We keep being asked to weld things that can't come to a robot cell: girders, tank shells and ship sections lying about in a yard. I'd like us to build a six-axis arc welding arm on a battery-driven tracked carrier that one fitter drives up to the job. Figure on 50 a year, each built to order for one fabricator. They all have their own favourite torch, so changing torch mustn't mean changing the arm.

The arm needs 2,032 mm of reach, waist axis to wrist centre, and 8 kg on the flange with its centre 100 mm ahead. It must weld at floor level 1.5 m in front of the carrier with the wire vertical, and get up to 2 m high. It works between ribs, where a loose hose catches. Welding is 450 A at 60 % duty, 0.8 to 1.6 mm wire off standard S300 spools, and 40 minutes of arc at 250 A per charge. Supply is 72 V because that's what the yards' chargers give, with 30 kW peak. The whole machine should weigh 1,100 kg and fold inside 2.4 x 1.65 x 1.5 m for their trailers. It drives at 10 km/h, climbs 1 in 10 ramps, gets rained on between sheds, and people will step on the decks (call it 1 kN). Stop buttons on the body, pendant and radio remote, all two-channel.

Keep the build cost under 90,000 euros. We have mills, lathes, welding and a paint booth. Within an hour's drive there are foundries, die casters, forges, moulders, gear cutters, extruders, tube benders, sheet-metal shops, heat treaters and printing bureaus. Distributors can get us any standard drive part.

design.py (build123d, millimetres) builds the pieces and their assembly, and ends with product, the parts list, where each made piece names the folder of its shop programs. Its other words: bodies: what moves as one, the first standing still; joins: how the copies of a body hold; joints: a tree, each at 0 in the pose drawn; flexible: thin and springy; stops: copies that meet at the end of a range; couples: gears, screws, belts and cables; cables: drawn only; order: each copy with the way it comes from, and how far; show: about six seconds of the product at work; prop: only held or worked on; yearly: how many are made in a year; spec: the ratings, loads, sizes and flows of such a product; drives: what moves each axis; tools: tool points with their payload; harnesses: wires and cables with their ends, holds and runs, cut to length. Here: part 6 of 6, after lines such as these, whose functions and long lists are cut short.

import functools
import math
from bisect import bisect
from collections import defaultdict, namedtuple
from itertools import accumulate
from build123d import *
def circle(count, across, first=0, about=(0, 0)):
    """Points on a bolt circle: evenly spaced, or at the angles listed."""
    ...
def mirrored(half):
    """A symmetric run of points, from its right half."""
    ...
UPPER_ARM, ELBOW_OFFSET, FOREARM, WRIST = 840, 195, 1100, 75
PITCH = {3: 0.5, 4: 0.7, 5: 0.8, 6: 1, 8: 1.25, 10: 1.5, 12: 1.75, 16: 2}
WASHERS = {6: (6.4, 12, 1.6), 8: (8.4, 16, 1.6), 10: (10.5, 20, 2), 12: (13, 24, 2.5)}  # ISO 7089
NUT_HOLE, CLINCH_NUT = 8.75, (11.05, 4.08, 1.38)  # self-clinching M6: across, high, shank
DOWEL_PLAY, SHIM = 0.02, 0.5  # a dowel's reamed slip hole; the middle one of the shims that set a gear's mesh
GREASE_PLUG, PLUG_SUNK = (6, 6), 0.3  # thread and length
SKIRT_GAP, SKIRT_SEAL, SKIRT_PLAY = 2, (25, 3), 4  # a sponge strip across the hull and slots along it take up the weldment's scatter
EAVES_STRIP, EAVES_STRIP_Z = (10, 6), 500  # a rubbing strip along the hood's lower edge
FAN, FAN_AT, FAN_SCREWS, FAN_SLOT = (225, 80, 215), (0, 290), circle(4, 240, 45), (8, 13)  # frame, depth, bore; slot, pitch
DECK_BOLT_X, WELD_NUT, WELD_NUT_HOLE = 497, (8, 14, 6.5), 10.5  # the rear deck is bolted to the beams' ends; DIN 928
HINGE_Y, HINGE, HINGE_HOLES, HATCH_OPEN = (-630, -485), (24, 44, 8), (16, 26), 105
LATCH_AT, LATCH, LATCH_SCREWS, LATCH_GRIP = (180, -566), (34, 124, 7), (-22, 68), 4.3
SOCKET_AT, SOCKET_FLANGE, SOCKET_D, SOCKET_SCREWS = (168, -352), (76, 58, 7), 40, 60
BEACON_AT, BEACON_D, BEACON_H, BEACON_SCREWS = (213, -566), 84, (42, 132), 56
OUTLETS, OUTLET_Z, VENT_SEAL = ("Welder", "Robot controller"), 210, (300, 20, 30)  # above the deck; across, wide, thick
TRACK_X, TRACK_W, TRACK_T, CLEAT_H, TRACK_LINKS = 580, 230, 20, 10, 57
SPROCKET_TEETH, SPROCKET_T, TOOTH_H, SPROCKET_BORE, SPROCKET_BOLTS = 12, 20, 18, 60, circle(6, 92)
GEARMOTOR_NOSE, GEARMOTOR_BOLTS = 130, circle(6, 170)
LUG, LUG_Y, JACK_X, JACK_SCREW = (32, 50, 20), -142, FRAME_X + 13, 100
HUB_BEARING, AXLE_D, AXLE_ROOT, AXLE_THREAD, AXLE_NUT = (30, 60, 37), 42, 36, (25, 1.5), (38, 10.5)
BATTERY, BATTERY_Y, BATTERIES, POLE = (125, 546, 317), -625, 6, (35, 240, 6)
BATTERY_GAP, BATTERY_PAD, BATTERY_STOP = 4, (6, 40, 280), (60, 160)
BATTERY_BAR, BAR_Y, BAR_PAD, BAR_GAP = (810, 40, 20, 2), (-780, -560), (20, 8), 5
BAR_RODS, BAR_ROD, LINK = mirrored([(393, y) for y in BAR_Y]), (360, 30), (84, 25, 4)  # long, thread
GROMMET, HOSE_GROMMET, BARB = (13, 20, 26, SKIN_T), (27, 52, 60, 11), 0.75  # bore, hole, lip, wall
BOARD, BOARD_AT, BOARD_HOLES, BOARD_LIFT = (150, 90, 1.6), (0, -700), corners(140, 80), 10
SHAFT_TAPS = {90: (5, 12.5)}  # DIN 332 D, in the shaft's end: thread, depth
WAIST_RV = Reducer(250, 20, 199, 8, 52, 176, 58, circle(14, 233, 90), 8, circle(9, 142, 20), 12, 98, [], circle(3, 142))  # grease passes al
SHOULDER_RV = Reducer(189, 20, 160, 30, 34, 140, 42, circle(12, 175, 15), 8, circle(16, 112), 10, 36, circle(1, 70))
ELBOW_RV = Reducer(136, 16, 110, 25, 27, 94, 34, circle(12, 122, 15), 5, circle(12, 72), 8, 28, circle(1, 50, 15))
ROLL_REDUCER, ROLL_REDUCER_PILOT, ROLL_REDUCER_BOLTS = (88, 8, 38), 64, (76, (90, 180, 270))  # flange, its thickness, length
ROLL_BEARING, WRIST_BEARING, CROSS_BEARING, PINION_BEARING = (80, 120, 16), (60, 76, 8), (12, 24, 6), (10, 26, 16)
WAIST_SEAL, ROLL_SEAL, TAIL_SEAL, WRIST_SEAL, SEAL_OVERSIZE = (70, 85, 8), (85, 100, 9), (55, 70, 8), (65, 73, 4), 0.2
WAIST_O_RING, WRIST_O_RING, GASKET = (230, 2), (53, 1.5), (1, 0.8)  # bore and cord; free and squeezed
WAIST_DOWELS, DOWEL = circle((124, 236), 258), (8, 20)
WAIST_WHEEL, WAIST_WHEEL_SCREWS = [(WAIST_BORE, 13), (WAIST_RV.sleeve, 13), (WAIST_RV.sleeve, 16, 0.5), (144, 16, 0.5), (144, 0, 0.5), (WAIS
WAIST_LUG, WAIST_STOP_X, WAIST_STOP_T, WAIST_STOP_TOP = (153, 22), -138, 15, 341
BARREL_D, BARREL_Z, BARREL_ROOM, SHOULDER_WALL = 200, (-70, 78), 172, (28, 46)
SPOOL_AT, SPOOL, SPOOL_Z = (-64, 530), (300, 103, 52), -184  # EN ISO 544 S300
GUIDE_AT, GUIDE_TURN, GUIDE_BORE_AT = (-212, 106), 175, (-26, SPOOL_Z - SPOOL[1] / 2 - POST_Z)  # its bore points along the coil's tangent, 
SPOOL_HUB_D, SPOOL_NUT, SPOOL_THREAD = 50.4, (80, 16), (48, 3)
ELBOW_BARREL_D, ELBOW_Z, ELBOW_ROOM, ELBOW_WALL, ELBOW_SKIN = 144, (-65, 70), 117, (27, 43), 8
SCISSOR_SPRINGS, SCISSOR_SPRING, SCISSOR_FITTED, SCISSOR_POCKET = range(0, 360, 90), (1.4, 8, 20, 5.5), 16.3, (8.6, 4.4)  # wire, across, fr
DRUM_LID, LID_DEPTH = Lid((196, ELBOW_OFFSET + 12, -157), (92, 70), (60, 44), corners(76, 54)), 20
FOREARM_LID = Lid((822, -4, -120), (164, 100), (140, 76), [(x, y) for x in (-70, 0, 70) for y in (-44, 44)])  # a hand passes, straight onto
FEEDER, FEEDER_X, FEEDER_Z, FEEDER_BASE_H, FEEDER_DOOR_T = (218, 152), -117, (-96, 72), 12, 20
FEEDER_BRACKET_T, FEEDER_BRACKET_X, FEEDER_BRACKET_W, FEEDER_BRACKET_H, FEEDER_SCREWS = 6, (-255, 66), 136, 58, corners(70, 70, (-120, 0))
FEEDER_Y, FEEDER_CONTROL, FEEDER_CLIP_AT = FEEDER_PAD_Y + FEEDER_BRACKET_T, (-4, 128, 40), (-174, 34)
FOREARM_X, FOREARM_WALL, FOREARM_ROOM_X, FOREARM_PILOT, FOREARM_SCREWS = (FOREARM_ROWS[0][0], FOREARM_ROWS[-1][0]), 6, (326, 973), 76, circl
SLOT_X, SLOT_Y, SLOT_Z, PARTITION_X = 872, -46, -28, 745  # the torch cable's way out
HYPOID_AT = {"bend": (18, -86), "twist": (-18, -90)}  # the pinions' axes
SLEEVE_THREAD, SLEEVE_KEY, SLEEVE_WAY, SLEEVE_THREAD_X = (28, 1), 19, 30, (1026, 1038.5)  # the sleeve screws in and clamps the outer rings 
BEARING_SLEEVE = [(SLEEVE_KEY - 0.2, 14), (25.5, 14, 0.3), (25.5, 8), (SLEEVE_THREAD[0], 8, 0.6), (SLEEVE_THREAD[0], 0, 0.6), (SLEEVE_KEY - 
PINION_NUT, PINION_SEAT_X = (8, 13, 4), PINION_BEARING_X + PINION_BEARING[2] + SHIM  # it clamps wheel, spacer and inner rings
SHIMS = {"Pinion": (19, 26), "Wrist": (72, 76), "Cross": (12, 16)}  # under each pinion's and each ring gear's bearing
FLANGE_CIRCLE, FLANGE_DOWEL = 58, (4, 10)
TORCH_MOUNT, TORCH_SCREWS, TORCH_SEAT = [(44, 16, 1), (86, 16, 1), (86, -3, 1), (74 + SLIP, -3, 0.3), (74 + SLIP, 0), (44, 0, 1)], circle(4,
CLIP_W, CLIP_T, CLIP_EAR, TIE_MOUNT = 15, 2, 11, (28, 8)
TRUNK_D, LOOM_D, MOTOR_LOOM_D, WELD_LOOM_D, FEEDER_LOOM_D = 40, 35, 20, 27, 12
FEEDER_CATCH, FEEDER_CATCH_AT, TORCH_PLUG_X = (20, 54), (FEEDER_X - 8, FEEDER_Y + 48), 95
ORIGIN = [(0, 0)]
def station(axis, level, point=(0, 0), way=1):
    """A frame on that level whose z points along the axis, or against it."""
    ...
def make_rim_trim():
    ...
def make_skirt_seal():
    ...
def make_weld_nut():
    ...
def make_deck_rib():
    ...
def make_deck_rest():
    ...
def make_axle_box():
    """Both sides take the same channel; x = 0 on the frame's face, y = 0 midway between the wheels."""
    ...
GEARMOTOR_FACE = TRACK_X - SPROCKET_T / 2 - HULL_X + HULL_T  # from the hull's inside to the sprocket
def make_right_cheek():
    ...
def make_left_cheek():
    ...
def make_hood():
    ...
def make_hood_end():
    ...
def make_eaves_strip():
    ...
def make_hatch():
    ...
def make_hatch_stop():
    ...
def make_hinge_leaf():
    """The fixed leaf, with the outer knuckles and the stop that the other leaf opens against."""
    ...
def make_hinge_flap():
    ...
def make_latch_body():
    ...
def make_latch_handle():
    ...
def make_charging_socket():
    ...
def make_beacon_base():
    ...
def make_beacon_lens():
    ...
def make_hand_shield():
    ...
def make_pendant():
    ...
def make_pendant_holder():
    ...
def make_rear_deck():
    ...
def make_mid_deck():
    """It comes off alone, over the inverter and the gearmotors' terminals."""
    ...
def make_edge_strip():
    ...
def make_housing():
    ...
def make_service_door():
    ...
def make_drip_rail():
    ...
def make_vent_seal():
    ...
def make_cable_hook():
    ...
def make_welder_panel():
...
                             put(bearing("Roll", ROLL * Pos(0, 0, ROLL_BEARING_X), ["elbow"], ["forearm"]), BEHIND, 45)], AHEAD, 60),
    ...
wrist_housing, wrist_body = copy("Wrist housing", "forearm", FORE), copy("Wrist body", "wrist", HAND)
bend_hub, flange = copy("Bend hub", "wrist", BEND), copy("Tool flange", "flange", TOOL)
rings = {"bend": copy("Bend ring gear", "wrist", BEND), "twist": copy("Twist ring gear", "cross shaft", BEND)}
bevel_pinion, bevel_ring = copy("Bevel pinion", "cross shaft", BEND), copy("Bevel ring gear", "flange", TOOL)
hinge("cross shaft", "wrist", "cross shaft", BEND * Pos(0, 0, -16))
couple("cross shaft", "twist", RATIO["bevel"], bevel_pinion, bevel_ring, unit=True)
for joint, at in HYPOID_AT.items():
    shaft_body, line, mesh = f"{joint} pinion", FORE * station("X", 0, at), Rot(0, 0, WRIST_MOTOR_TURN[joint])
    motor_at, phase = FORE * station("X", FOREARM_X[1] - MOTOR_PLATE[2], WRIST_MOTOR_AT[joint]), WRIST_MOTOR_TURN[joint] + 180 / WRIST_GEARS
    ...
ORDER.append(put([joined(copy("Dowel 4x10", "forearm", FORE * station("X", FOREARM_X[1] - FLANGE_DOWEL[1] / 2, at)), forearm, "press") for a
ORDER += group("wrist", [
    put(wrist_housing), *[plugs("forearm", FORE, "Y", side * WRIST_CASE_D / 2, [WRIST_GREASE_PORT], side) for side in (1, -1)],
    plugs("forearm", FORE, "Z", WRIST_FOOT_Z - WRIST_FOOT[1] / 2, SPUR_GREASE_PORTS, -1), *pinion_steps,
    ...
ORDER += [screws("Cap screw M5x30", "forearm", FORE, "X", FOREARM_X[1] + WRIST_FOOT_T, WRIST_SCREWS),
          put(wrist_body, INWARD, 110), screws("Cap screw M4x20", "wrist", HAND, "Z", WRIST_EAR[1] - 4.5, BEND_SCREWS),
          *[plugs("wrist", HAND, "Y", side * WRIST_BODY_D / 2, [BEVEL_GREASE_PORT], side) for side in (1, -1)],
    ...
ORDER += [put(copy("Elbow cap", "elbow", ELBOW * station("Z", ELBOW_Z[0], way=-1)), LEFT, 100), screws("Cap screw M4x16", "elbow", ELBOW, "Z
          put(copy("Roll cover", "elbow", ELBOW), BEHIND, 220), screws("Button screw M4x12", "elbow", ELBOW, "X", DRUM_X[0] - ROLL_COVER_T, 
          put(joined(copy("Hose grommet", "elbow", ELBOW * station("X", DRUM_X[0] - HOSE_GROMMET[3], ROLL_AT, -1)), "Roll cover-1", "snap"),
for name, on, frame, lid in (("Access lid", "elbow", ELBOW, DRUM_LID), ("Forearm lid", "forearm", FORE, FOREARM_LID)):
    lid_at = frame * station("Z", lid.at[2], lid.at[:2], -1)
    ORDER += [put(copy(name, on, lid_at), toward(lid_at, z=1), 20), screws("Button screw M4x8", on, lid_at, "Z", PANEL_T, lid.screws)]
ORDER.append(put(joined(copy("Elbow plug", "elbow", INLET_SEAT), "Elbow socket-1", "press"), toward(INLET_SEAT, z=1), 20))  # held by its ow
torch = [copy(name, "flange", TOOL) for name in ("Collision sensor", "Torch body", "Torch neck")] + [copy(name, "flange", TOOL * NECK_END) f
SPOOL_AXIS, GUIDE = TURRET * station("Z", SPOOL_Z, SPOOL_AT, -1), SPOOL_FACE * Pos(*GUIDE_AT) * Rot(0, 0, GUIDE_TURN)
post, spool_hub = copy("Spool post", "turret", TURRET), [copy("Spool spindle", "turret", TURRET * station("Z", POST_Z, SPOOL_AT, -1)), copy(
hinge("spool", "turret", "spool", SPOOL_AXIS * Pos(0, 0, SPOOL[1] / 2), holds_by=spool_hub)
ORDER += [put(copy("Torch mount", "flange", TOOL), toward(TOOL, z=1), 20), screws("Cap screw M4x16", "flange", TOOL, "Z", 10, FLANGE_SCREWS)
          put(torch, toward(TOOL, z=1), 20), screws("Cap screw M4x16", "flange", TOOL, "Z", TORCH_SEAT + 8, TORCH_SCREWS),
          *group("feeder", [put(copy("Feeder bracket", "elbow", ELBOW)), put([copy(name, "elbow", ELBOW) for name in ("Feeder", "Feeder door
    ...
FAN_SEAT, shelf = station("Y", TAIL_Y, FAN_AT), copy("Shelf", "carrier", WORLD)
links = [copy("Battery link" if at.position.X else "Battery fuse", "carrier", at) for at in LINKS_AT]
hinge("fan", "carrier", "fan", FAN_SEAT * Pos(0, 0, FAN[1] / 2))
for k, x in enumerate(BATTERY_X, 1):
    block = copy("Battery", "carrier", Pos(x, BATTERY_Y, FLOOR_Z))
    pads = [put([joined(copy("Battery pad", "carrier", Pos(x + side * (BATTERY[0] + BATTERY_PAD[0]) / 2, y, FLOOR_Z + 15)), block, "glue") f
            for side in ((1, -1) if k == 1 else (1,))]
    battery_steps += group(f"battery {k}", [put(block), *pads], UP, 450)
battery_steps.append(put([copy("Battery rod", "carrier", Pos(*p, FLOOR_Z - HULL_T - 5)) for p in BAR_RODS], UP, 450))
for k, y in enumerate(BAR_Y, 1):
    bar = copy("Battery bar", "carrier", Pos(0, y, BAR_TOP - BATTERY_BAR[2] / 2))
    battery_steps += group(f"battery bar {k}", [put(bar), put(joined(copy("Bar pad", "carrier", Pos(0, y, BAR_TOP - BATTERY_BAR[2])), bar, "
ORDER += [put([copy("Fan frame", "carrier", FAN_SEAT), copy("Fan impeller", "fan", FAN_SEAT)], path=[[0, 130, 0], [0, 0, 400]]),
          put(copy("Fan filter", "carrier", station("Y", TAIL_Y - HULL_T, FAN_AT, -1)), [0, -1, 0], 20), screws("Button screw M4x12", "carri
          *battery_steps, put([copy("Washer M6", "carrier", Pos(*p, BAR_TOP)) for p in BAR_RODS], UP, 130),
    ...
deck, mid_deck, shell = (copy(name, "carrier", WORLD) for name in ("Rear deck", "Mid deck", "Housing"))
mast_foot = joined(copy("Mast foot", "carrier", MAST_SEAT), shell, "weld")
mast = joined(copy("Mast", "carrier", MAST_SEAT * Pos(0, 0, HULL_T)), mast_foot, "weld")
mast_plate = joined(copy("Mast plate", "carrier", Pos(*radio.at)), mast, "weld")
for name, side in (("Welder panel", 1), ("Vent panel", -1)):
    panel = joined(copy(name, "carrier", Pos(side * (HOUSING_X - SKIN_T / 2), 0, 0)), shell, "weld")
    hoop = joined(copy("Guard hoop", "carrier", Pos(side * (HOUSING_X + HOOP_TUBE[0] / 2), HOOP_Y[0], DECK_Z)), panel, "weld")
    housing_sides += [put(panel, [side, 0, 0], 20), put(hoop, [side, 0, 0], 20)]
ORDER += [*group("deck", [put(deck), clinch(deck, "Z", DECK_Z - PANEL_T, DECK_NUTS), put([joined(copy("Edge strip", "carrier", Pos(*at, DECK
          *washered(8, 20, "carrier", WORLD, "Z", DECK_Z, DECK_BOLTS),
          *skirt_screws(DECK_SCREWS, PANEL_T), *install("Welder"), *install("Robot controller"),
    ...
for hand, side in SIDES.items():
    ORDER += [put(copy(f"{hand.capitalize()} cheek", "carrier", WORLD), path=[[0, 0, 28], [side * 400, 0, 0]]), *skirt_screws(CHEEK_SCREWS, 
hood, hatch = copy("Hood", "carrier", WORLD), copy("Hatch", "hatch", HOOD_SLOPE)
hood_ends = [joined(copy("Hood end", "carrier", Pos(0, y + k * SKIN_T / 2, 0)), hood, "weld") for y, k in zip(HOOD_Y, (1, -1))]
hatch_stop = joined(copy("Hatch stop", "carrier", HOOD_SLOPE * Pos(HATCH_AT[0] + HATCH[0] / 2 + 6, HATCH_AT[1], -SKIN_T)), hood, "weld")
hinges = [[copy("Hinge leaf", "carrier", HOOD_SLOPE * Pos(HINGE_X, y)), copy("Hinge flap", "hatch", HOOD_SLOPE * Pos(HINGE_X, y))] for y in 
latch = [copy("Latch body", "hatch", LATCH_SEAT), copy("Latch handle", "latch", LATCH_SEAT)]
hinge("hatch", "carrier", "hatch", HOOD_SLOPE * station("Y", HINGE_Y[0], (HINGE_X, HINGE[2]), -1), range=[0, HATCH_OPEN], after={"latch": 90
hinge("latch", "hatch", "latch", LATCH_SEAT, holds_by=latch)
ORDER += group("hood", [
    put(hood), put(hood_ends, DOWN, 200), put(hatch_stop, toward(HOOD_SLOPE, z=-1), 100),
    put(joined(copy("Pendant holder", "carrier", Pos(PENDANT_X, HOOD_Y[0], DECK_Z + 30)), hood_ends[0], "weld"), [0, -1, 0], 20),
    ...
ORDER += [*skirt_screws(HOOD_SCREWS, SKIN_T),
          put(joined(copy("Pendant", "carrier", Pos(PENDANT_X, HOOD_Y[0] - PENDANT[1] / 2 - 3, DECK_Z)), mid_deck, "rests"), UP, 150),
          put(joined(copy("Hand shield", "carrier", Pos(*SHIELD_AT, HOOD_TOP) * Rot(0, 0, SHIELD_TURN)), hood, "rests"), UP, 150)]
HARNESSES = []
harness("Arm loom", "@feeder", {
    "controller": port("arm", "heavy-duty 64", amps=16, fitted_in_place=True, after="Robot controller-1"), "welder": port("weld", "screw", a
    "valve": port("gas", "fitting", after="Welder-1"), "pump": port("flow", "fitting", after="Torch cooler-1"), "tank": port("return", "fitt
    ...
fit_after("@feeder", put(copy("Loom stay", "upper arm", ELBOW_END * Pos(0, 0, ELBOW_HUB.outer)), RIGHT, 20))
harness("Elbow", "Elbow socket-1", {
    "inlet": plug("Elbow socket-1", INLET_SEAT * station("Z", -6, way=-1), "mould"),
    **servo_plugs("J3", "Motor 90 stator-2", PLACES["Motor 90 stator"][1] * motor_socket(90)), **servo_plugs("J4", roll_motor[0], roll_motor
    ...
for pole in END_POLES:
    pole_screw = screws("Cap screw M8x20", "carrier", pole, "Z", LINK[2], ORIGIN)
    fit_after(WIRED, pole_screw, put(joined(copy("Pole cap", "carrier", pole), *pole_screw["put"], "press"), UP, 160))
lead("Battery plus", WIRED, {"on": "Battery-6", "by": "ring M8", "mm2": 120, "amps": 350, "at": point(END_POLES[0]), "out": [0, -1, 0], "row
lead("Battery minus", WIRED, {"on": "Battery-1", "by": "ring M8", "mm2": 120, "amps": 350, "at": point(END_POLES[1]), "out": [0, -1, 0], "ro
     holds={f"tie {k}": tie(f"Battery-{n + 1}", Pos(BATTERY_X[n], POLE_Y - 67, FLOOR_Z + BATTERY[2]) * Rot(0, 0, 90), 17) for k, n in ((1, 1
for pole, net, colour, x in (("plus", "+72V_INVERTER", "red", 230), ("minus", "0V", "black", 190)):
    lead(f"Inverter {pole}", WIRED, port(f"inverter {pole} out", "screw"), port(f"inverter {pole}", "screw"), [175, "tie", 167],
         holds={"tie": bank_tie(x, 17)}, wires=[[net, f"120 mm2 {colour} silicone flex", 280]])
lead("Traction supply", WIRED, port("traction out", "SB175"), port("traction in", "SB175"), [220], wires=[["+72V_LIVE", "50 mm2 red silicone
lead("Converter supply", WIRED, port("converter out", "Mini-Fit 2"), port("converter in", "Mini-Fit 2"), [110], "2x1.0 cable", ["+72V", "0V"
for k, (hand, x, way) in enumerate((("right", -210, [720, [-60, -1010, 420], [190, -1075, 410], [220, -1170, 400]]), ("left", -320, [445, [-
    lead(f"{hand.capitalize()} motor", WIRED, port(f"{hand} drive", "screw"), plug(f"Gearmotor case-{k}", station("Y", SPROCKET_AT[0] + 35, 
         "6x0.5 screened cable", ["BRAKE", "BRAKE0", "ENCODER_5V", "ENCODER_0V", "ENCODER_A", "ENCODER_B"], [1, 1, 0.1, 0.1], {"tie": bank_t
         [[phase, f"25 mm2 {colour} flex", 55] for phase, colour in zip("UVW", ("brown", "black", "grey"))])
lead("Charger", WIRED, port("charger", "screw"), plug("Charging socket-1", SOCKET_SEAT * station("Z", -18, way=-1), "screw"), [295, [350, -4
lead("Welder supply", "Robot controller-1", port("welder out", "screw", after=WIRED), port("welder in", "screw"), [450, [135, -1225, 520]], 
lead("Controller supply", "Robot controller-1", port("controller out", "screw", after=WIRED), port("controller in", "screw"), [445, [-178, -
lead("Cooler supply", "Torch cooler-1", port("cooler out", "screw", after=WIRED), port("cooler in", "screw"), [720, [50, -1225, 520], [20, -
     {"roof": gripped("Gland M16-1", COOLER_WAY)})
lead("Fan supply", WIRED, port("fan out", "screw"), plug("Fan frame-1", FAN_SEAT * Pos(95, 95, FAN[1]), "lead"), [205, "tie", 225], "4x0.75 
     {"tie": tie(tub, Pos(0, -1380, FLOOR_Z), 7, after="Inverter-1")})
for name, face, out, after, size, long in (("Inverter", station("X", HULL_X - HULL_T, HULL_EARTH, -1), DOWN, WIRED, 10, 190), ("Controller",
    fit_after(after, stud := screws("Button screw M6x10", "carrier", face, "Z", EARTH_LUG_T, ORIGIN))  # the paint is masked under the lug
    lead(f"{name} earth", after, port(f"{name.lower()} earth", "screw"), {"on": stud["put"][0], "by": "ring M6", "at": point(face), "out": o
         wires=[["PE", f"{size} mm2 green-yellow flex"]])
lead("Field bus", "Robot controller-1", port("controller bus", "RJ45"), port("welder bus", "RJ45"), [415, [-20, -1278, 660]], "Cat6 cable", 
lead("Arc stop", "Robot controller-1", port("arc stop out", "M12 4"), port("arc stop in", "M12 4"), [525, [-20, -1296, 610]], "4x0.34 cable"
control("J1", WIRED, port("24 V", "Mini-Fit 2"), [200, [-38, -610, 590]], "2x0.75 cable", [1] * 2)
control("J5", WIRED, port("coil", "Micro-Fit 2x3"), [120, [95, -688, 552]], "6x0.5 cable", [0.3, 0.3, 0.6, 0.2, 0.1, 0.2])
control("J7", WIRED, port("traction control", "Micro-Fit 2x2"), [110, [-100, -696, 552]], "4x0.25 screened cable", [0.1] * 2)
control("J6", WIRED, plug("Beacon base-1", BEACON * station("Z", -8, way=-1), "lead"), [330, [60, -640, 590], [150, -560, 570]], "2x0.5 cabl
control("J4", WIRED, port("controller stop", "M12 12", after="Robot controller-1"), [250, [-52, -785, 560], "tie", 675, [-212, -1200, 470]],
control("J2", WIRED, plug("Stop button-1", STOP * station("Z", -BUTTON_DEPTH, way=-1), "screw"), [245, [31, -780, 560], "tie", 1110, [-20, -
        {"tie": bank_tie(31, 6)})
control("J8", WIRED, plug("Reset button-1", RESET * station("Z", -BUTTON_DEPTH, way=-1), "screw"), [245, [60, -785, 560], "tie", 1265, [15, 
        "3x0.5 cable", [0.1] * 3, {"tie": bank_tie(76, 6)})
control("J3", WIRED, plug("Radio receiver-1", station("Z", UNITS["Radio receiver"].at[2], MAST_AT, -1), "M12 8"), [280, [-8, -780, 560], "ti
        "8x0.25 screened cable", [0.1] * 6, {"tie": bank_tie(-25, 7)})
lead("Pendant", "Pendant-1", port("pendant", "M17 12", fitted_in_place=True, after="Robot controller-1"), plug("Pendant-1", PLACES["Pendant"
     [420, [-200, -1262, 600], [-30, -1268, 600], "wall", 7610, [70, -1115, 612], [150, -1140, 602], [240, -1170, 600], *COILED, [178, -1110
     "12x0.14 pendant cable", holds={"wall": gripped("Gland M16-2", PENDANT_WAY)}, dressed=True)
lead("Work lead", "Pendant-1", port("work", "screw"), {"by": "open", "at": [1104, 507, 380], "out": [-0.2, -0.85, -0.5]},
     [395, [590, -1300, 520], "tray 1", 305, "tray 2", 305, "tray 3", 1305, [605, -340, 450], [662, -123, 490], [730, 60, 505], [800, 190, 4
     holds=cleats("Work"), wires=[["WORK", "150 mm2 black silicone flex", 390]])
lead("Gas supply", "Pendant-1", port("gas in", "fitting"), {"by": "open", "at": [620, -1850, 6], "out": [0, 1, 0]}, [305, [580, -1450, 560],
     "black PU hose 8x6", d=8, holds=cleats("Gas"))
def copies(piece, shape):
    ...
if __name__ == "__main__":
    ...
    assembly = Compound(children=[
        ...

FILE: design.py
        *copies("Waist centre tube", make_waist_centre_tube()),  # Waist centre tube
        *copies("Waist wheel", make_waist_wheel()),  # Waist wheel
        *copies("Motor 90 stator", make_motor_stator(90)),  # Motor 90 stator
        *copies("Motor 90 brake", make_motor_brake(90)),  # Motor 90 brake
        *copies("Motor 90 encoder", make_motor_encoder(90)),  # Motor 90 encoder
        *copies("Motor 90 rotor", make_motor_rotor(90)),  # Motor 90 rotor
        *copies("Waist pinion", make_waist_pinion()),  # Waist pinion
        *copies("Base", make_base()),  # Base
        *copies("Waist seal", make_seal(WAIST_SEAL)),  # Waist seal
        *copies("Cap screw M8x35", make_cap_screw(8, 35)),  # Cap screw M8x35
        *copies("Waist housing", make_waist_housing()),  # Waist housing
        *copies("Waist guard", make_waist_guard()),  # Waist guard
        *copies("Button screw M5x10", make_button_screw(5, 10)),  # Button screw M5x10
        *copies("Cap screw M5x25", make_cap_screw(5, 25)),  # Cap screw M5x25
        *copies("Cable pipe", make_cable_pipe()),  # Cable pipe
        *copies("Cap screw M6x16", make_cap_screw(6, 16)),  # Cap screw M6x16
        *copies("Cap screw M8x12", make_cap_screw(8, 12)),  # Cap screw M8x12
        *copies("Waist O-ring", make_o_ring(WAIST_O_RING)),  # Waist O-ring
        *copies("Dowel 8x20", make_dowel(*DOWEL)),  # Dowel 8x20
        *copies("Cap screw M10x50", make_cap_screw(10, 50)),  # Cap screw M10x50
        *copies("Cap screw M16x45", make_cap_screw(16, 45)),  # Cap screw M16x45
        *copies("Base panel", make_base_panel()),  # Base panel
        *copies("Upper arm", make_upper_arm()),  # Upper arm
        *copies("Shoulder reducer case", make_reducer_case(SHOULDER_RV)),  # Shoulder reducer case
        *copies("Shoulder reducer carrier", make_reducer_carrier(SHOULDER_RV)),  # Shoulder reducer carrier
        *copies("Shoulder reducer input", make_reducer_input(SHOULDER_RV, 130, (SHOULDER_WALL[0], BARREL_Z[1]))),  # Shoulder reducer input
        *copies("Motor 130 stator", make_motor_stator(130)),  # Motor 130 stator
        *copies("Motor 130 brake", make_motor_brake(130)),  # Motor 130 brake
        *copies("Motor 130 encoder", make_motor_encoder(130)),  # Motor 130 encoder
        *copies("Motor 130 rotor", make_motor_rotor(130)),  # Motor 130 rotor
        *copies("Cap screw M8x25", make_cap_screw(8, 25)),  # Cap screw M8x25
        *copies("Shoulder cap", make_shoulder_cap()),  # Shoulder cap
        *copies("Cap screw M4x16", make_cap_screw(4, 16)),  # Cap screw M4x16
        *copies("Loom bracket", make_loom_bracket()),  # Loom bracket
        *copies("Core plug", make_core_plug()),  # Core plug
        *copies("Washer M10", make_washer(*WASHERS[10])),  # Washer M10
        *copies("Shoulder cover", make_shoulder_cover()),  # Shoulder cover
        *copies("Button screw M4x10", make_button_screw(4, 10)),  # Button screw M4x10
        *copies("Elbow housing", make_elbow_housing()),  # Elbow housing
        *copies("Elbow cover", make_elbow_cover()),  # Elbow cover
        *copies("Elbow socket", make_elbow_socket()),  # Elbow socket
        *copies("Elbow reducer case", make_reducer_case(ELBOW_RV)),  # Elbow reducer case
        *copies("Elbow reducer carrier", make_reducer_carrier(ELBOW_RV)),  # Elbow reducer carrier
        *copies("Elbow reducer input", make_reducer_input(ELBOW_RV, 90, (ELBOW_WALL[0], ELBOW_Z[1]))),  # Elbow reducer input
        *copies("Cap screw M6x20", make_cap_screw(6, 20)),  # Cap screw M6x20
        *copies("Washer M8", make_washer(*WASHERS[8])),  # Washer M8
        *copies("Roll spindle", make_roll_spindle()),  # Roll spindle
        *copies("Roll retainer", make_roll_retainer()),  # Roll retainer
        *copies("Forearm", make_forearm()),  # Forearm
        *copies("Roll gear", make_roll_gear()),  # Roll gear
        *copies("Roll reducer case", make_roll_reducer_case()),  # Roll reducer case
        *copies("Roll reducer output", make_roll_reducer_output()),  # Roll reducer output
        *copies("Roll reducer input", make_roll_reducer_input()),  # Roll reducer input
        *copies("Roll pinion", make_roll_pinion()),  # Roll pinion
        *copies("Motor 60 stator", make_motor_stator(60)),  # Motor 60 stator
        *copies("Motor 60 brake", make_motor_brake(60)),  # Motor 60 brake
        *copies("Motor 60 encoder", make_motor_encoder(60)),  # Motor 60 encoder
        *copies("Motor 60 rotor", make_motor_rotor(60)),  # Motor 60 rotor
        *copies("Roll seal", make_seal(ROLL_SEAL)),  # Roll seal
        *copies("Roll bearing outer ring", make_bearing_ring(ROLL_BEARING, outer=True)),  # Roll bearing outer ring
        *copies("Roll bearing inner ring", make_bearing_ring(ROLL_BEARING, outer=False)),  # Roll bearing inner ring
        *copies("Cap screw M5x16", make_cap_screw(5, 16)),  # Cap screw M5x16
        *copies("Cap screw M4x12", make_cap_screw(4, 12)),  # Cap screw M4x12
        *copies("Wrist housing", make_wrist_housing()),  # Wrist housing
        *copies("Wrist body", make_wrist_body()),  # Wrist body
        *copies("Bend hub", make_bend_hub()),  # Bend hub
        *copies("Tool flange", make_tool_flange()),  # Tool flange
        *copies("Bend ring gear", make_bend_ring_gear()),  # Bend ring gear
        *copies("Twist ring gear", make_twist_ring_gear()),  # Twist ring gear
        *copies("Bevel pinion", make_bevel_pinion()),  # Bevel pinion
        *copies("Bevel ring gear", make_bevel_ring_gear()),  # Bevel ring gear
        *copies("Bend hypoid pinion", make_hypoid_pinion()),  # Bend hypoid pinion
        *copies("Wrist wheel", make_wrist_wheel()),  # Wrist wheel
        *copies("Motor 40 stator", make_motor_stator(40)),  # Motor 40 stator
        *copies("Motor 40 brake", make_motor_brake(40)),  # Motor 40 brake
        *copies("Motor 40 encoder", make_motor_encoder(40)),  # Motor 40 encoder
        *copies("Motor 40 rotor", make_motor_rotor(40)),  # Motor 40 rotor
        *copies("Wrist pinion", make_wrist_pinion()),  # Wrist pinion
        *copies("Pinion bearing outer ring", make_bearing_ring(PINION_BEARING, outer=True)),  # Pinion bearing outer ring
        *copies("Pinion bearing inner ring", make_bearing_ring(PINION_BEARING, outer=False)),  # Pinion bearing inner ring
        *copies("Pinion spacer", make_pinion_spacer()),  # Pinion spacer
        *copies("Bearing sleeve", make_bearing_sleeve()),  # Bearing sleeve
        *copies("Cap screw M3x10", make_cap_screw(3, 10)),  # Cap screw M3x10
        *copies("Twist hypoid pinion", make_hypoid_pinion()),  # Twist hypoid pinion
        *copies("Dowel 4x10", make_dowel(*FLANGE_DOWEL)),  # Dowel 4x10
        *copies("Wrist retainer", make_wrist_retainer()),  # Wrist retainer
        *copies("Wrist seal", make_seal(WRIST_SEAL)),  # Wrist seal
        *copies("Wrist bearing outer ring", make_bearing_ring(WRIST_BEARING, outer=True)),  # Wrist bearing outer ring
        *copies("Wrist bearing inner ring", make_bearing_ring(WRIST_BEARING, outer=False)),  # Wrist bearing inner ring
        *copies("Cross bearing outer ring", make_bearing_ring(CROSS_BEARING, outer=True)),  # Cross bearing outer ring
        *copies("Cross bearing inner ring", make_bearing_ring(CROSS_BEARING, outer=False)),  # Cross bearing inner ring
        *copies("Cross spacer", make_cross_spacer()),  # Cross spacer
        *copies("Cross key", make_cross_key()),  # Cross key
        *copies("Cap screw M3x12", make_cap_screw(3, 12)),  # Cap screw M3x12
        *copies("Large washer M5", make_washer(5.3, 15, 1.2)),  # Large washer M5
        *copies("Wrist gasket", make_wrist_gasket()),  # Wrist gasket
        *copies("Wrist cover", make_wrist_cover()),  # Wrist cover
        *copies("Cap screw M3x8", make_cap_screw(3, 8)),  # Cap screw M3x8
        *copies("Motor plate", make_motor_plate()),  # Motor plate
        *copies("Cap screw M5x30", make_cap_screw(5, 30)),  # Cap screw M5x30
        *copies("Cap screw M4x20", make_cap_screw(4, 20)),  # Cap screw M4x20
        *copies("Wrist O-ring", make_o_ring(WRIST_O_RING)),  # Wrist O-ring
        *copies("Elbow cap", make_elbow_cap()),  # Elbow cap
        *copies("Roll cover", make_roll_cover()),  # Roll cover
        *copies("Button screw M4x12", make_button_screw(4, 12)),  # Button screw M4x12
        *copies("Hose grommet", make_grommet(HOSE_GROMMET)),  # Hose grommet
        *copies("Access lid", make_lid(DRUM_LID)),  # Access lid
        *copies("Button screw M4x8", make_button_screw(4, 8)),  # Button screw M4x8
        *copies("Elbow plug", make_elbow_plug()),  # Elbow plug
        *copies("Collision sensor", make_collision_sensor()),  # Collision sensor
        *copies("Torch body", make_torch_body()),  # Torch body
        *copies("Torch neck", make_torch_neck()),  # Torch neck
        *copies("Contact tip", make_contact_tip()),  # Contact tip
        *copies("Gas nozzle", make_gas_nozzle()),  # Gas nozzle
        *copies("Spool post", make_spool_post()),  # Spool post
        *copies("Torch mount", make_torch_mount()),  # Torch mount
        *copies("Feeder bracket", make_feeder_bracket()),  # Feeder bracket
        *copies("Feeder", make_feeder()),  # Feeder
        *copies("Feeder door", make_feeder_door()),  # Feeder door
        *copies("Feeder catch", make_feeder_catch()),  # Feeder catch
        *copies("Spool plate", make_spool_plate()),  # Spool plate
        *copies("Spool spindle", make_spool_spindle()),  # Spool spindle
        *copies("Cap screw M6x12", make_cap_screw(6, 12)),  # Cap screw M6x12
        *copies("Wire guide", make_wire_guide()),  # Wire guide
        *copies("Spool", make_spool()),  # Spool
        *copies("Wire coil", make_wire_coil()),  # Wire coil
        *copies("Shelf", make_shelf()),  # Shelf
        *copies("Battery link", make_battery_link()),  # Battery link
        *copies("Fan frame", make_fan_frame()),  # Fan frame
        *copies("Fan impeller", make_fan_impeller()),  # Fan impeller
        *copies("Battery", make_battery()),  # Battery
        *copies("Battery bar", make_battery_bar()),  # Battery bar
        *copies("Button screw M6x12", make_button_screw(6, 12)),  # Button screw M6x12
        *copies("Link boot", make_link_boot()),  # Link boot
        *copies("Inverter", make_inverter()),  # Inverter
        *copies("Button screw M6x10", make_button_screw(6, 10)),  # Button screw M6x10
        *copies("Power box", make_power_box()),  # Power box
        *copies("Traction drive", make_traction_drive()),  # Traction drive
        *copies("Converter", make_converter()),  # Converter
        *copies("Board pillar", make_board_pillar()),  # Board pillar
        *copies("Safety board", make_safety_board()),  # Safety board
        *copies("Rear deck", make_rear_deck()),  # Rear deck

        *copies("Mid deck", make_mid_deck()),  # Mid deck
        *copies("Housing", make_housing()),  # Housing
        *copies("Mast foot", make_mast_foot()),  # Mast foot
        *copies("Mast", make_mast()),  # Mast
        *copies("Mast plate", make_mast_plate()),  # Mast plate
        *copies("Welder panel", make_welder_panel()),  # Welder panel
        *copies("Guard hoop", make_guard_hoop()),  # Guard hoop
        *copies("Vent panel", make_vent_panel()),  # Vent panel
        *copies("Edge strip", make_edge_strip()),  # Edge strip
        *copies("Welder", make_welder()),  # Welder
        *copies("Robot controller", make_robot_controller()),  # Robot controller
        *copies("Grommet", make_grommet(GROMMET)),  # Grommet
        *copies("Gland M16", make_gland(16)),  # Gland M16
        *copies("Gland nut M16", make_gland_nut(16)),  # Gland nut M16
        *copies("Stop button", make_stop_button()),  # Stop button
        *copies("Stop button nut", make_stop_button_nut()),  # Stop button nut
        *copies("Torch cooler", make_torch_cooler()),  # Torch cooler
        *copies("Radio receiver", make_radio_receiver()),  # Radio receiver
        *copies("Right cheek", make_right_cheek()),  # Right cheek
        *copies("Left cheek", make_left_cheek()),  # Left cheek
        *copies("Hood", make_hood()),  # Hood
        *copies("Hatch", make_hatch()),  # Hatch
        *copies("Hood end", make_hood_end()),  # Hood end
        *copies("Hatch stop", make_hatch_stop()),  # Hatch stop
        *copies("Hinge leaf", make_hinge_leaf()),  # Hinge leaf
        *copies("Hinge flap", make_hinge_flap()),  # Hinge flap
        *copies("Latch body", make_latch_body()),  # Latch body
        *copies("Latch handle", make_latch_handle()),  # Latch handle
        *copies("Pendant holder", make_pendant_holder()),  # Pendant holder
        *copies("Charging socket", make_charging_socket()),  # Charging socket
        *copies("Beacon base", make_beacon_base()),  # Beacon base
        *copies("Beacon lens", make_beacon_lens()),  # Beacon lens
        *copies("Pendant", make_pendant()),  # Pendant
        *copies("Hand shield", make_hand_shield()),  # Hand shield
        *copies("Button screw M6x8", make_button_screw(6, 8)),  # Button screw M6x8
        *copies("Button screw M6x16", make_button_screw(6, 16)),  # Button screw M6x16
        *copies("Loom stay", make_loom_stay()),  # Loom stay
        *copies("Tie mount", make_tie_mount()),  # Tie mount
        *copies("Pole cap", make_pole_cap()),  # Pole cap
        *copies("Hex screw M12x100", make_hex_screw(12, JACK_SCREW)),  # Hex screw M12x100
        *copies("Cap screw M12x40", make_cap_screw(12, 40)),  # Cap screw M12x40
        *copies("Button screw M6x14", make_button_screw(6, 14)),  # Button screw M6x14
        *copies("Cable clip 40", make_clip(TRUNK_D)),  # Cable clip 40
        *copies("Cable clip 35", make_clip(LOOM_D)),  # Cable clip 35
        *copies("Cable clip 27", make_clip(WELD_LOOM_D)),  # Cable clip 27
        *copies("Cable clip 20", make_clip(MOTOR_LOOM_D)),  # Cable clip 20
        *copies("Cable clip 12", make_clip(FEEDER_LOOM_D)),  # Cable clip 12
        *copies("Pinion nut", make_nut(*PINION_NUT)),  # Pinion nut
        *copies("Pinion shim", make_shim("Pinion")),  # Pinion shim
        *copies("Wrist shim", make_shim("Wrist")),  # Wrist shim
        *copies("Cross shim", make_shim("Cross")),  # Cross shim
        *copies("Skirt seal", make_skirt_seal()),  # Skirt seal
        *copies("Pipe liner", make_pipe_liner()),  # Pipe liner
        *copies("Grease plug", make_grease_plug()),  # Grease plug
        *copies("Scissor gear", make_scissor_gear()),  # Scissor gear
        *copies("Scissor spring", make_scissor_spring()),  # Scissor spring
        *copies("Spool hub", make_spool_hub()),  # Spool hub
        *copies("Spool nut", make_spool_nut()),  # Spool nut
        *copies("Fan filter", make_fan_filter()),  # Fan filter
        *copies("Battery fuse", make_battery_fuse()),  # Battery fuse
        *copies("Edge trim", make_edge_trim()),  # Edge trim
        *copies("Middle hoop", make_middle_hoop()),  # Middle hoop
        *copies("Cable hook", make_cable_hook()),  # Cable hook
        *copies("Service door", make_service_door()),  # Service door
        *copies("Reset button", make_reset_button()),  # Reset button
        *copies("Gear lid", make_gear_lid()),  # Gear lid
        *copies("Tail seal", make_seal(TAIL_SEAL)),  # Tail seal
        *copies("Cable funnel", make_cable_funnel()),  # Cable funnel
        *copies("Cap screw M5x20", make_cap_screw(5, 20)),  # Cap screw M5x20
        *copies("Forearm lid", make_lid(FOREARM_LID)),  # Forearm lid
        *copies("Waist stop", make_waist_stop()),  # Waist stop
        *copies("Stop buffer", make_stop_buffer()),  # Stop buffer
        *copies("V-ring", make_v_ring()),  # V-ring
        *copies("Twist bracket", make_twist_bracket()),  # Twist bracket
        *copies("Loom post", make_loom_post()),  # Loom post
        *copies("Deck rib", make_deck_rib()),  # Deck rib
        *copies("Deck rest", make_deck_rest()),  # Deck rest
        *copies("Weld nut", make_weld_nut()),  # Weld nut
        *copies("Rim trim", make_rim_trim()),  # Rim trim
        *copies("Axle box", make_axle_box()),  # Axle box
        *copies("Air duct", make_air_duct()),  # Air duct
        *copies("Battery stop", make_battery_stop()),  # Battery stop
        *copies("Battery pad", make_battery_pad()),  # Battery pad
        *copies("Bar pad", make_bar_pad()),  # Bar pad
        *copies("Battery rod", make_battery_rod()),  # Battery rod
        *copies("Vent seal", make_vent_seal()),  # Vent seal
        *copies("Drip rail", make_drip_rail()),  # Drip rail
        *copies("Eaves strip", make_eaves_strip()),  # Eaves strip
        *copies("Feeder inlet", make_feeder_inlet()),  # Feeder inlet
        *copies("Washer M6", make_washer(*WASHERS[6])),  # Washer M6
        *copies("Lock nut M6", make_nut(6, 10, 6)),  # Lock nut M6
        *copies("Work cleat", make_cleat("Work")),  # Work cleat
        *copies("Gas cleat", make_cleat("Gas")),  # Gas cleat
        *copies("Cap screw M6x35", make_cap_screw(6, 35)),  # Cap screw M6x35
        *copies("Cap screw M6x40", make_cap_screw(6, 40)),  # Cap screw M6x40
    ])

YELLOW, BLACK, STEEL, DARK = "#f5cf1d paint", "#1c1c1e paint", "ground steel", "blackened steel"
S235, S355, SHEET, IRON, CAST_ALLOY, ALLOY = "mild steel S235", "structural steel S355", "steel DC01", "cast iron", "aluminium A356", "aluminium 6061-T6"
GEAR_STEEL, SHAFT_STEEL = "case-hardening steel 16MnCr5", "alloy steel 42CrMo4"


def made(material, finish, *names, **more):
    return {name: {"folder": name.lower().replace(" ", "_"), "material": material, "finish": finish, **more} for name in names}


def bought(name, material, *parts):
    """A unit as sold; each part: its name, finish, grams and tapped holes."""
    return {part: {"bought": name, "material": material, "finish": finish, "grams": grams, **({"threads": sum(holes, [])} if holes else {})} for part, finish, grams, *holes in parts}


def threads(size, a, b, at=ORIGIN, axis="Z", pitch=None, male=False):
    return [{"male": male, "d": size, "pitch": pitch or PITCH[size], "from": point(station(axis, a, p)), "to": point(station(axis, b, p))} for p in at]


def bought_motor(size, rating, grams):
    tapped = [threads(*shaft_tap(size))] if size in SHAFT_TAPS else []
    return bought(f"AC servomotor, {size} frame, 200 V {rating}, 6,000 rpm at most, with shaft seal, 24 V brake and battery-free absolute encoder", "steel",
                  *[(f"Motor {size} {part}", finish, round(grams * share), *holes) for part, finish, share, *holes in (("stator", BLACK, 0.55), ("brake", DARK, 0.2), ("encoder", "#c0281e plastic", 0.05), ("rotor", STEEL, 0.2, *tapped))])


def bought_reducer(joint, r, rating, grams, inlet):
    return bought(f"{rating}, with main bearings, output seal and O-rings", "steel", (f"{joint} reducer case", DARK, grams[0]),
                  (f"{joint} reducer carrier", STEEL, grams[1], threads(r.out_screw, r.face, r.face - 2 * r.out_screw, r.out_bolts)), inlet)


def bought_gland(thread, grams, nut):
    return (bought(f"cable gland M{thread} x 1.5", "pa6", (f"Gland M{thread}", "black plastic", grams, threads(thread, 0, -12, pitch=1.5, male=True)))
            | bought(f"gland lock nut M{thread} x 1.5", "pa6", (f"Gland nut M{thread}", "black plastic", nut, threads(thread, 0, 6, pitch=1.5))))


def bought_bearing(kind, name, size, grams):
    return bought(f"{name} {size[0]} x {size[1]} x {size[2]}", "bearing steel", (f"{kind} bearing outer ring", STEEL, round(grams * 0.55)), (f"{kind} bearing inner ring", STEEL, round(grams * 0.45)))


PINION_THREAD = threads(PINION_NUT[0], PINION_END + PINION_NUT[2] + 2, PINION_END, pitch=1, male=True)

product = {
    "name": "Tracked six-axis arc welding robot",
    "yearly": 50,
    "pieces": {
        **made(S235, YELLOW, "Hull tub", "Bulkhead", "Front plate", "Tail plate", "Fender", "Side wall", "Tray rim", "Seat beam", "Deck beam", "Arm seat", "Rear deck", "Guard hoop",
               "Middle hoop", "Cable hook", "Mast foot", "Mast", "Mast plate", "Feeder bracket", "Deck rib", "Deck rest", "Battery stop", "Loom post"),
        **made(S355, YELLOW, "Mid deck", "Spool post", "Spool plate", "Elbow cover"),
        **made(SHEET, YELLOW, "Right cheek", "Left cheek", "Hood", "Hood end", "Hatch", "Hatch stop", "Pendant holder", "Housing", "Service door", "Welder panel", "Vent panel", "Drip rail"),
        **made(S355, BLACK, "Track frame", "Wheel axle", "Idler axle", "Idler slider", "Tension lug", "Guard post", "Loom stay", "Axle box", "Waist stop"),
        **made(S355, "zinc steel", "Track guard"),
        **made(S235, "zinc steel", "Battery bar", "Shelf", "Cable pipe"),
        **made(SHEET, "zinc steel", "Air duct"),
        **made(S235, BLACK, "Base panel", "Loom bracket", "Twist bracket"),
        **made(SHEET, BLACK, "Waist guard"),
        **made("wear steel 450 HB", BLACK, "Sprocket"),
        **made(IRON, BLACK, "Road wheel", "Idler", "Base", "Waist housing"),
        **made(IRON, YELLOW, "Turret"),
        **made(CAST_ALLOY, YELLOW, "Upper arm", "Elbow housing", "Forearm"),
        **made("aluminium 5052-H32", YELLOW, "Shoulder cover", "Forearm lid"),
        **made("aluminium 5052-H32", BLACK, "Access lid", "Wrist cover"),
        **made(ALLOY, BLACK, "Wrist body", "Torch mount", "Waist plate"),
        **made(ALLOY, "aluminium", "Motor plate", "Gear lid"),
        **made(GEAR_STEEL, STEEL, "Waist wheel", "Waist pinion", "Roll gear", "Scissor gear", "Roll pinion", "Wrist pinion", "Wrist wheel"),
        **made(SHAFT_STEEL, DARK, "Roll spindle", "Roll retainer", "Wrist retainer", "Bend hub", "Tool flange", "Pinion spacer", "Cross spacer"),
        **made("PA12", YELLOW, "Shoulder cap", "Elbow cap"),
        **made("PA12", "#77777c paint", "Roll cover"),
        **made("PA12", "black plastic", "Pipe liner", "Cable funnel"),
        **made("rubber NBR", "black rubber", "Wrist gasket"),
        **made("FR4", "green", "Safety board"),
        **made(ALLOY, BLACK, "Wrist housing", threads=threads(SLEEVE_THREAD[0], *SLEEVE_THREAD_X, HYPOID_AT.values(), "X", SLEEVE_THREAD[1])),
        **made(SHAFT_STEEL, DARK, "Bearing sleeve", threads=threads(SLEEVE_THREAD[0], 0, BEARING_SLEEVE[3][1], pitch=SLEEVE_THREAD[1], male=True)),
        **{name: {"bought": {"Cap": "ISO4762 ", "Button": "ISO7380 ", "Hex": "ISO4017 "}[name.split()[0]] + name.split()[-1]} for name in PLACES if " screw M" in name},
        **{f"Washer M{size}": {"bought": f"ISO7089 M{size}"} for size in WASHERS},
        "Nut M12": {"bought": "ISO4032 M12"}, "Dowel 8x20": {"bought": "ISO2338 8x20"}, "Dowel 4x10": {"bought": "ISO2338 4x10"},
        **bought("large washer ISO 7093 M5", "steel", ("Large washer M5", "zinc steel", 1.4)),
        **bought("thin nut ISO 8675 M8 x 1", "steel", ("Pinion nut", "zinc steel", 3, threads(PINION_NUT[0], 0, PINION_NUT[2], pitch=1))),
        **bought("hexagon socket plug M6 x 6, with thread sealant", "steel", ("Grease plug", DARK, 1.1, threads(GREASE_PLUG[0], 0, -GREASE_PLUG[1], male=True))),
        **{f"{kind} shim": {"bought": f"shim ring {bore} x {across} x {SHIM}, chosen from a set in steps of 0.02", "material": "steel", "finish": STEEL} for kind, (bore, across) in SHIMS.items()},
        **bought("compression spring {} x {} x {}, {} turns, ground ends, 25 N/mm".format(*SCISSOR_SPRING), "spring steel", ("Scissor spring", DARK, 1.7)),
        **bought("parallel key DIN 6885 B 4 x 4 x 14", "steel", ("Cross key", STEEL, 1.7)),
        "Circlip": {"bought": "internal circlip DIN 472 60 x 2", "material": "spring steel", "finish": DARK, "grams": 11, "flexible": True},
        **bought("self-locking shaft nut GUK M25 x 1.5, nylon insert", "steel", ("Axle nut", "zinc steel", 36, threads(AXLE_THREAD[0], 0, AXLE_NUT[1], pitch=AXLE_THREAD[1]))),
        **bought("hexagon standoff M3 x 10, male and female", "brass", ("Board pillar", "brass", 2, threads(3, 0, -6, male=True), threads(3, BOARD_LIFT, BOARD_LIFT - 7.5))),
        **bought("self-clinching nut M6", "steel", ("Clinch nut", "zinc steel", 2.6, threads(6, CLINCH_NUT[2], -CLINCH_NUT[1]))),
        **bought("square weld nut DIN 928 M8", "steel", ("Weld nut", DARK, 7, threads(WELD_NUT[0], 0, -WELD_NUT[2]))),
        **bought_gland(16, 9, 1.3),
        **bought_motor(130, "2.5 kW 8 N m", 10500), **bought_motor(90, "1 kW 4 N m", 5000), **bought_motor(60, "350 W 0.65 N m", 1300), **bought_motor(40, "150 W 0.48 N m", 750),
        **bought_reducer("Waist", WAIST_RV, "hollow cycloidal reducer size 100C, 35.75 to 1 at its case, 980 N m, tilting moment 2,450 N m", (8000, 9600),
                         ("Waist centre tube", STEEL, 2300, threads(5, CENTRE_TUBE_END, CENTRE_TUBE_END - 14, WAIST_WHEEL_SCREWS))),
        **bought_reducer("Shoulder", SHOULDER_RV, "cycloidal reducer size 80N, 141 to 1, 784 N m", (3200, 5700), ("Shoulder reducer input", STEEL, 450)),
        **bought_reducer("Elbow", ELBOW_RV, "cycloidal reducer size DA15, 141 to 1, 339 N m", (1600, 2400), ("Elbow reducer input", STEEL, 230)),
        **bought("cycloidal reducer size 60, 25 to 1, 16 N m", "steel", ("Roll reducer case", "aluminium", 450, threads(4, -ROLL_REDUCER[2], 8 - ROLL_REDUCER[2], motor_bolts(60))),
                 ("Roll reducer output", STEEL, 190), ("Roll reducer input", STEEL, 140)),
        **bought("hypoid reducer set, lapped, 45 to 1, offset 18, bore ground to IT6", "steel", ("Bend ring gear", STEEL, 95), ("Bend hypoid pinion", STEEL, 48, PINION_THREAD)),
        **bought("hypoid reducer set, lapped, 18 to 1, offset 18", "steel", ("Twist ring gear", STEEL, 225), ("Twist hypoid pinion", STEEL, 48, PINION_THREAD)),
        **bought("spiral bevel reducer set, lapped, 5 to 3, hollow ring, bore ground to IT6", "steel", ("Bevel ring gear", STEEL, 300), ("Bevel pinion", STEEL, 120, threads(5, -56.5, -44))),
        **bought_bearing("Hub", "sealed double-row ball bearing", HUB_BEARING, 420), **bought_bearing("Roll", "crossed roller bearing", ROLL_BEARING, 700),
        **bought_bearing("Wrist", "crossed roller bearing", WRIST_BEARING, 90), **bought_bearing("Cross", "ball bearing 6901,", CROSS_BEARING, 11),
        **bought_bearing("Pinion", "matched angular contact bearing pair 7000A, back to back,", PINION_BEARING, 40),
        **{f"{kind} seal": {"bought": "rotary shaft seal {} x {} x {}, nbr".format(*size), "material": "rubber", "finish": "black rubber", "grams": grams}
           for kind, size, grams in (("Waist", WAIST_SEAL, 28), ("Roll", ROLL_SEAL, 35), ("Tail", TAIL_SEAL, 20), ("Wrist", WRIST_SEAL, 6))},
        **{f"{kind} O-ring": {"bought": "O-ring {} x {}, nbr".format(*size), "material": "rubber", "finish": "black rubber"} for kind, size in (("Waist", WAIST_O_RING), ("Wrist", WRIST_O_RING))},
        **bought("V-ring seal VL-250, nbr", "rubber", ("V-ring", "black rubber", 38)),

        **bought(f"push-on buffer cap for a {WAIST_STOP_T} square bar, 90 Shore A", "rubber", ("Stop buffer", "black rubber", 6)),
        **{name: {"bought": f"cushioned P-clip DIN 3016, {name.split()[-1]} x {CLIP_W}", "material": "steel", "finish": "black rubber"} for name in PLACES if name.startswith("Cable clip")},
        **bought("self-adhesive tie mount 28 x 28", "pa6", ("Tie mount", "black plastic", 2)), **bought("push-in grommet for a 20 hole", "rubber", ("Grommet", "black rubber", 3)),
        **bought("split grommet for a 52 hole", "rubber", ("Hose grommet", "black rubber", 32)), **bought("push-on edge strip for 3 mm sheet, cut to length", "rubber", ("Edge strip", "black rubber", 18)),
        **bought("ribbed hole plug 32", "rubber", ("Core plug", "black rubber", 4)), **bought("clip-on edge trim for 3 mm sheet, cut to length", "rubber", ("Edge trim", "black rubber", 14)),
        **bought("clip-on edge trim for 3 mm sheet, 2.2 m", "rubber", ("Rim trim", "black rubber", 110)),
        **bought("self-adhesive rubbing strip {} x {}, cut to length".format(*EAVES_STRIP), "rubber", ("Eaves strip", "black rubber", 32)),
        **bought("two-screw clamp DIN 3015 light series, 18, with cover plate", "pa6", ("Work cleat", "black plastic", 45)),
        **bought("two-screw clamp DIN 3015 light series, 8, with cover plate", "pa6", ("Gas cleat", "black plastic", 36)),
        **bought("self-adhesive EPDM sponge strip {} x {}, cut to length and punched".format(*SKIRT_SEAL), "foam", ("Skirt seal", "black rubber", 20)),
        **bought("insulating boot for a battery link", "rubber", ("Link boot", "black rubber", 16)), **bought("insulating cap for an M8 pole", "rubber", ("Pole cap", "black rubber", 18)),
        **bought(f"rubber track {TRACK_W} wide, {TRACK_LINKS} links, steel cords and forged cores", "rubber", ("Track", "black rubber", 42000)),
        **bought("traction motor 72 V 4 kW with planetary gearbox 15 to 1, brake and encoder", "steel", ("Gearmotor case", BLACK, 30000, threads(10, 0, -18, GEARMOTOR_BOLTS)),
                 ("Gearmotor hub", STEEL, 3400, threads(10, GEARMOTOR_FACE, GEARMOTOR_FACE - 20, SPROCKET_BOLTS))),
        **bought("AGM battery 12 V 180 Ah, front terminals", "ABS", ("Battery", "dark grey plastic", 50000, threads(8, BATTERY[2] + POLE[2], BATTERY[2] - 12, mirrored([POLE[:2]])))),
        **bought("three-phase inverter 72 V to 400 V, 30 kW peak, fan-cooled, with output breakers and earth fault trip", "aluminium", ("Inverter", "aluminium", 30000)),
        **bought("axial fan 225 x 80, 400 V 50 W, with finger guard", "aluminium", ("Fan frame", BLACK, 1500, threads(4, 0, 8, FAN_SCREWS)), ("Fan impeller", BLACK, 600)),
        **bought("fan filter for a 225 frame, with a flame-retardant G3 mat", "ABS", ("Fan filter", "black plastic", 260)),
        **bought("bolt-down battery fuse 315 A, 125 V DC, 10 kA, slotted tags for M8", "copper", ("Battery fuse", "copper", 85)),
        **bought("flexible battery link of tinned copper braid, 350 A, slotted ferrules for M8", "copper", ("Battery link", "copper", 60)),
        **bought(f"battery hold-down rod M6 x {BAR_ROD[0]}, threaded at both ends", "steel", ("Battery rod", "zinc steel", 78, threads(6, 0, BAR_ROD[1], male=True), threads(6, BAR_ROD[0] - BAR_ROD[1], BAR_ROD[0], male=True))),
        **bought("lock nut DIN 985 M6", "steel", ("Lock nut M6", "zinc steel", 2.4, threads(6, 0, 6))),
        **bought("self-adhesive EPDM sponge strip {1} x {0}, cut to length".format(*BATTERY_PAD), "foam", ("Battery pad", "black rubber", 9)),
        **bought("self-adhesive EPDM sponge strip {} x {}, cut to length".format(*BAR_PAD), "foam", ("Bar pad", "black rubber", 17)),
        **bought("self-adhesive soft EPDM sponge strip {1} x {2}, four lengths".format(*VENT_SEAL), "foam", ("Vent seal", "black rubber", 80)),
        **bought("power distribution box 72 V, with isolator, 125 V DC fuses (main 315 A, traction 125 A, charger 30 A, converter 5 A), precharge, and two traction contactors in series with mirror contacts, 24 V coils", "steel", ("Power box", "grey paint", 3500)),
        **bought("dual traction drive 72 V, 2 x 200 A peak, with brake outputs", "aluminium", ("Traction drive", "aluminium", 3500)),
        **bought("DC converter 72 V to 24 V, 150 W", "aluminium", ("Converter", "aluminium", 450)),
        **bought("MIG/MAG power source 500 A, 12 to 45 V, fan-cooled, with gas valve, regulator and two-channel safe stop input", "steel", ("Welder", "#dcdcd4 paint", 52000)),
        **bought("six-axis robot controller 400 V 7.5 kVA, fan-cooled, with servo amplifiers, brake outputs, and two-channel stop inputs and outputs", "steel", ("Robot controller", "grey paint", 35000)),
        **bought("torch water cooler 400 V 260 W", "steel", ("Torch cooler", "#c0281e paint", 13000)),
        **bought("radio remote receiver 24 V, with two stop contacts and CAN", "ABS", ("Radio receiver", "black plastic", 300)),
        **bought("teach pendant with enabling switch and stop button", "ABS", ("Pendant", "black plastic", 1100)),
        **bought("emergency stop button 22 mm, 40 mm head, twist release, 2 NC", "pa6", ("Stop button", "red plastic", 56, threads(22, 0, -14, pitch=1.5, male=True))),
        **bought("flush push button 22 mm, momentary, changeover contact", "pa6", ("Reset button", "blue plastic", 30, threads(22, 0, -14, pitch=1.5, male=True))),
        **bought("fixing ring M22 x 1.5", "pa6", ("Stop button nut", "grey plastic", 4, threads(22, 0, -6, pitch=1.5))),
        **bought("LED beacon 24 V 3 W, red, with M4 brass inserts", "PC", ("Beacon base", "#35262a plastic", 180, threads(4, 0, 8, circle(3, BEACON_SCREWS))), ("Beacon lens", "#e8202a plastic", 70)),
        **bought("charging socket 72 V 30 A, with sprung cap", "pa6", ("Charging socket", "#4a4440 plastic", 110, threads(4, 0, SOCKET_FLANGE[2] - 0.5, circle(2, SOCKET_SCREWS)))),
        **bought("torque hinge 44 x 48, 1.7 N m, with a stop at 105 degrees", "zinc", ("Hinge leaf", "#3a3a3a paint", 55, threads(4, 0, HINGE[2] - 1, [(-HINGE_HOLES[0], k * HINGE_HOLES[1] / 2) for k in (1, -1)])),
                 ("Hinge flap", "#3a3a3a paint", 50, threads(4, 0, HINGE[2] - 1, [(HINGE_HOLES[0], k * HINGE_HOLES[1] / 2) for k in (1, -1)]))),
        **bought("lever handle cam latch with friction bush and adjustable grip", "zinc", ("Latch body", "chrome", 130, threads(4, 0, LATCH[2] - 0.5, [(0, -y) for y in LATCH_SCREWS])), ("Latch handle", "chrome", 90)),
        **bought("four-roll feeder unit 42 V 200 W, on an insulating foot, for electrodes of 0.8 to 1.6, with through contacts for the collision sensor", "aluminium", ("Feeder", "#2e2e32 paint", 5400, threads(6, FEEDER_Y, FEEDER_Y + 13, FEEDER_SCREWS, "Y")),
                 ("Feeder door", "#d8323c plastic", 450), ("Feeder catch", "black plastic", 10), ("Feeder inlet", "chrome", 14)),
        **bought("water-cooled robot torch 500 A, 22 degrees, with insulating flange, two-channel collision sensor wired through its hose package, and rotary coupling", "brass", ("Collision sensor", BLACK, 900), ("Torch body", "black plastic", 650),
                 ("Torch neck", "#2a2626 paint", 250), ("Contact tip", "copper", 45), ("Gas nozzle", "#4a3028 paint", 85)),
        **bought("welding wire 1.2 mm, 15 kg on a spool S300", "steel", ("Spool", "#6f6660 plastic", 700), ("Wire coil", "#4d3526 paint", 15000)),
        **bought("braked spool hub for S300, with drive pin and adjustable spring brake", "pa6", ("Spool spindle", "aluminium", 300, threads(8, 0, 18), threads(6, 0, 9, SPINDLE_SCREWS)),
                 ("Spool hub", "black plastic", 240, threads(SPOOL_THREAD[0], SPOOL[1] - 6, SPOOL[1] + SPOOL_NUT[1], pitch=SPOOL_THREAD[1], male=True))),
        **bought("retaining nut for a spool hub, M48 x 3", "pa6", ("Spool nut", "black plastic", 50, threads(SPOOL_THREAD[0], 0, SPOOL_NUT[1], pitch=SPOOL_THREAD[1]))),
        **bought("insulated wire conduit quick coupling on foot", "aluminium", ("Wire guide", "aluminium", 150, threads(6, 0, -10, circle(2, 24, 90)))),
        **bought("circular push-pull panel socket, 40 pins, 400 V, screened", "zinc", ("Elbow socket", DARK, 70)),
        **bought("angled circular push-pull plug, 40 pins, 400 V, screened", "zinc", ("Elbow plug", "#3a3436 paint", 150)),
        "Hand shield": {"bought": "welder's hand shield", "material": "fibre board", "finish": "#96403a plastic", "grams": 250, "prop": True},
    },
    "bodies": dict(BODIES),
    # The screws of the reducers and of the waist's stop are of class 12.9.
    "joins": JOINS,
    "joints": JOINTS,
    "stops": [{"joint": "hatch", "at": 0, "between": [hatch, hatch_stop]}, {"joint": "hatch", "at": HATCH_OPEN, "between": hinges[0][::-1]}],
    "couples": COUPLES,
    "drives": DRIVES,
    "tools": [{"on": flange, "at": point(TOOL, 0, 0, 100), "payload_kg": 8}],
    # Rails: 72 V, 310 A over a welding cycle and 460 A for seconds, from six batteries with a 315 A fuse in mid-string, by leads and links of 350 A, through the power box's isolator and 315 A fuse to the inverter,
    # and through its 125 A fuse and two contactors to the traction drive. Tracks and arc never run together. A charge lasts about 20 minutes at the welder's full rating, and 50 minutes of arc at 250 A;
    # 3 x 400 V 43 A peak from the inverter's breakers to welder, controller, cooler and tail fan, each with its earth core, and hull and deck with earth leads of their own;
    # 24 V 6 A from the converter, ahead of the contactors, to safety board, radio, beacon and contactor coils.
    # J1 to J6, each with its 24 V brake and serial encoder: the controller's amplifiers, by "Arm loom" and, past the elbow plug, "Elbow".
    # Traction motors, brakes and encoders: the traction drive, by "Right motor" and "Left motor". Feeder motor and tachometer: the welder, by "Arm loom".
    # Weld current: welder, "Arm loom", feeder, torch, arc, "Work lead". Gas: "Gas supply", the welder's valve, "Arm loom", feeder, torch. Water: cooler, "Arm loom", torch and back.
    # The stop buttons on body, pendant and radio lie in series in both channels of the safety board. Its relays drop both contactors and open the controller's two stop inputs;
    # the controller brakes the arm and stops the welder by "Arc stop". Cooler and fan run on. Only the reset button starts again, and only if all relays and contactors have dropped.
    # The collision sensor's two contacts: hose package, feeder, "Arm loom", the controller's stop input for the tool.
    "harnesses": HARNESSES,
    "cables": [{"d": 12, "finish": "#c8303c plastic", "through": [  # the wire conduit, from the spool to the feeder
        ["turret", point(GUIDE, 125, *GUIDE_BORE_AT), toward(GUIDE, x=1)], ["turret", point(TURRET, -500, 555, -205), DOWN], ["turret", point(TURRET, -350, 400, -90), toward(TURRET, x=1, z=1)],
        ["turret", point(TURRET, -250, 560, 0), toward(TURRET, x=-0.1, y=1)], ["elbow", point(ELBOW, -180, -160, 0), toward(ELBOW, x=-0.6, y=0.8)],
        ["elbow", point(ELBOW, -305, 100, 0), toward(ELBOW, y=1)], ["elbow", point(ELBOW, FEEDER_X - FEEDER[0] / 2 - 30, ELBOW_OFFSET, 0), AHEAD]]},
        {"d": 26, "finish": "black rubber", "through": [
            ["elbow", point(ELBOW, TORCH_PLUG_X, ELBOW_OFFSET, 0), AHEAD], ["forearm", point(FORE, FOREARM_X[0], 0, 0), AHEAD], ["forearm", point(FORE, SLOT_X, 0, 0), AHEAD],
            ["forearm", point(FORE, FOREARM - 90, -8, 0), AHEAD], ["flange", point(TOOL, 0, 0, -60), toward(TOOL, z=1)], ["flange", point(TOOL, 0, 0, TORCH_SEAT - 3), toward(TOOL, z=1)]]}],
    "order": ORDER,
    "show": [
        {"move": {"waist": 55, "shoulder": -15, "elbow": 45, "roll": 60, "bend": -70, "twist": -200}, "seconds": 1.5},
        {"move": {"waist": -12, "shoulder": 0, "elbow": 4, "roll": -25, "bend": -5, "twist": 260}, "seconds": 1.5},
        {"move": {"waist": -12, "shoulder": 6, "elbow": 6, "roll": -15, "bend": 0, "twist": 0}, "seconds": 0.7},
        {"move": {"waist": 12, "shoulder": 6, "elbow": 6, "roll": 15, "bend": 0, "twist": -20}, "seconds": 2, "steady": True},
        {"move": {"waist": 0, "shoulder": 0, "elbow": 0, "roll": 0, "bend": 0, "twist": 0}, "seconds": 0.8}],
    "spec": {"grams": 1100000, "volts": 72, "watts": 30000},
}
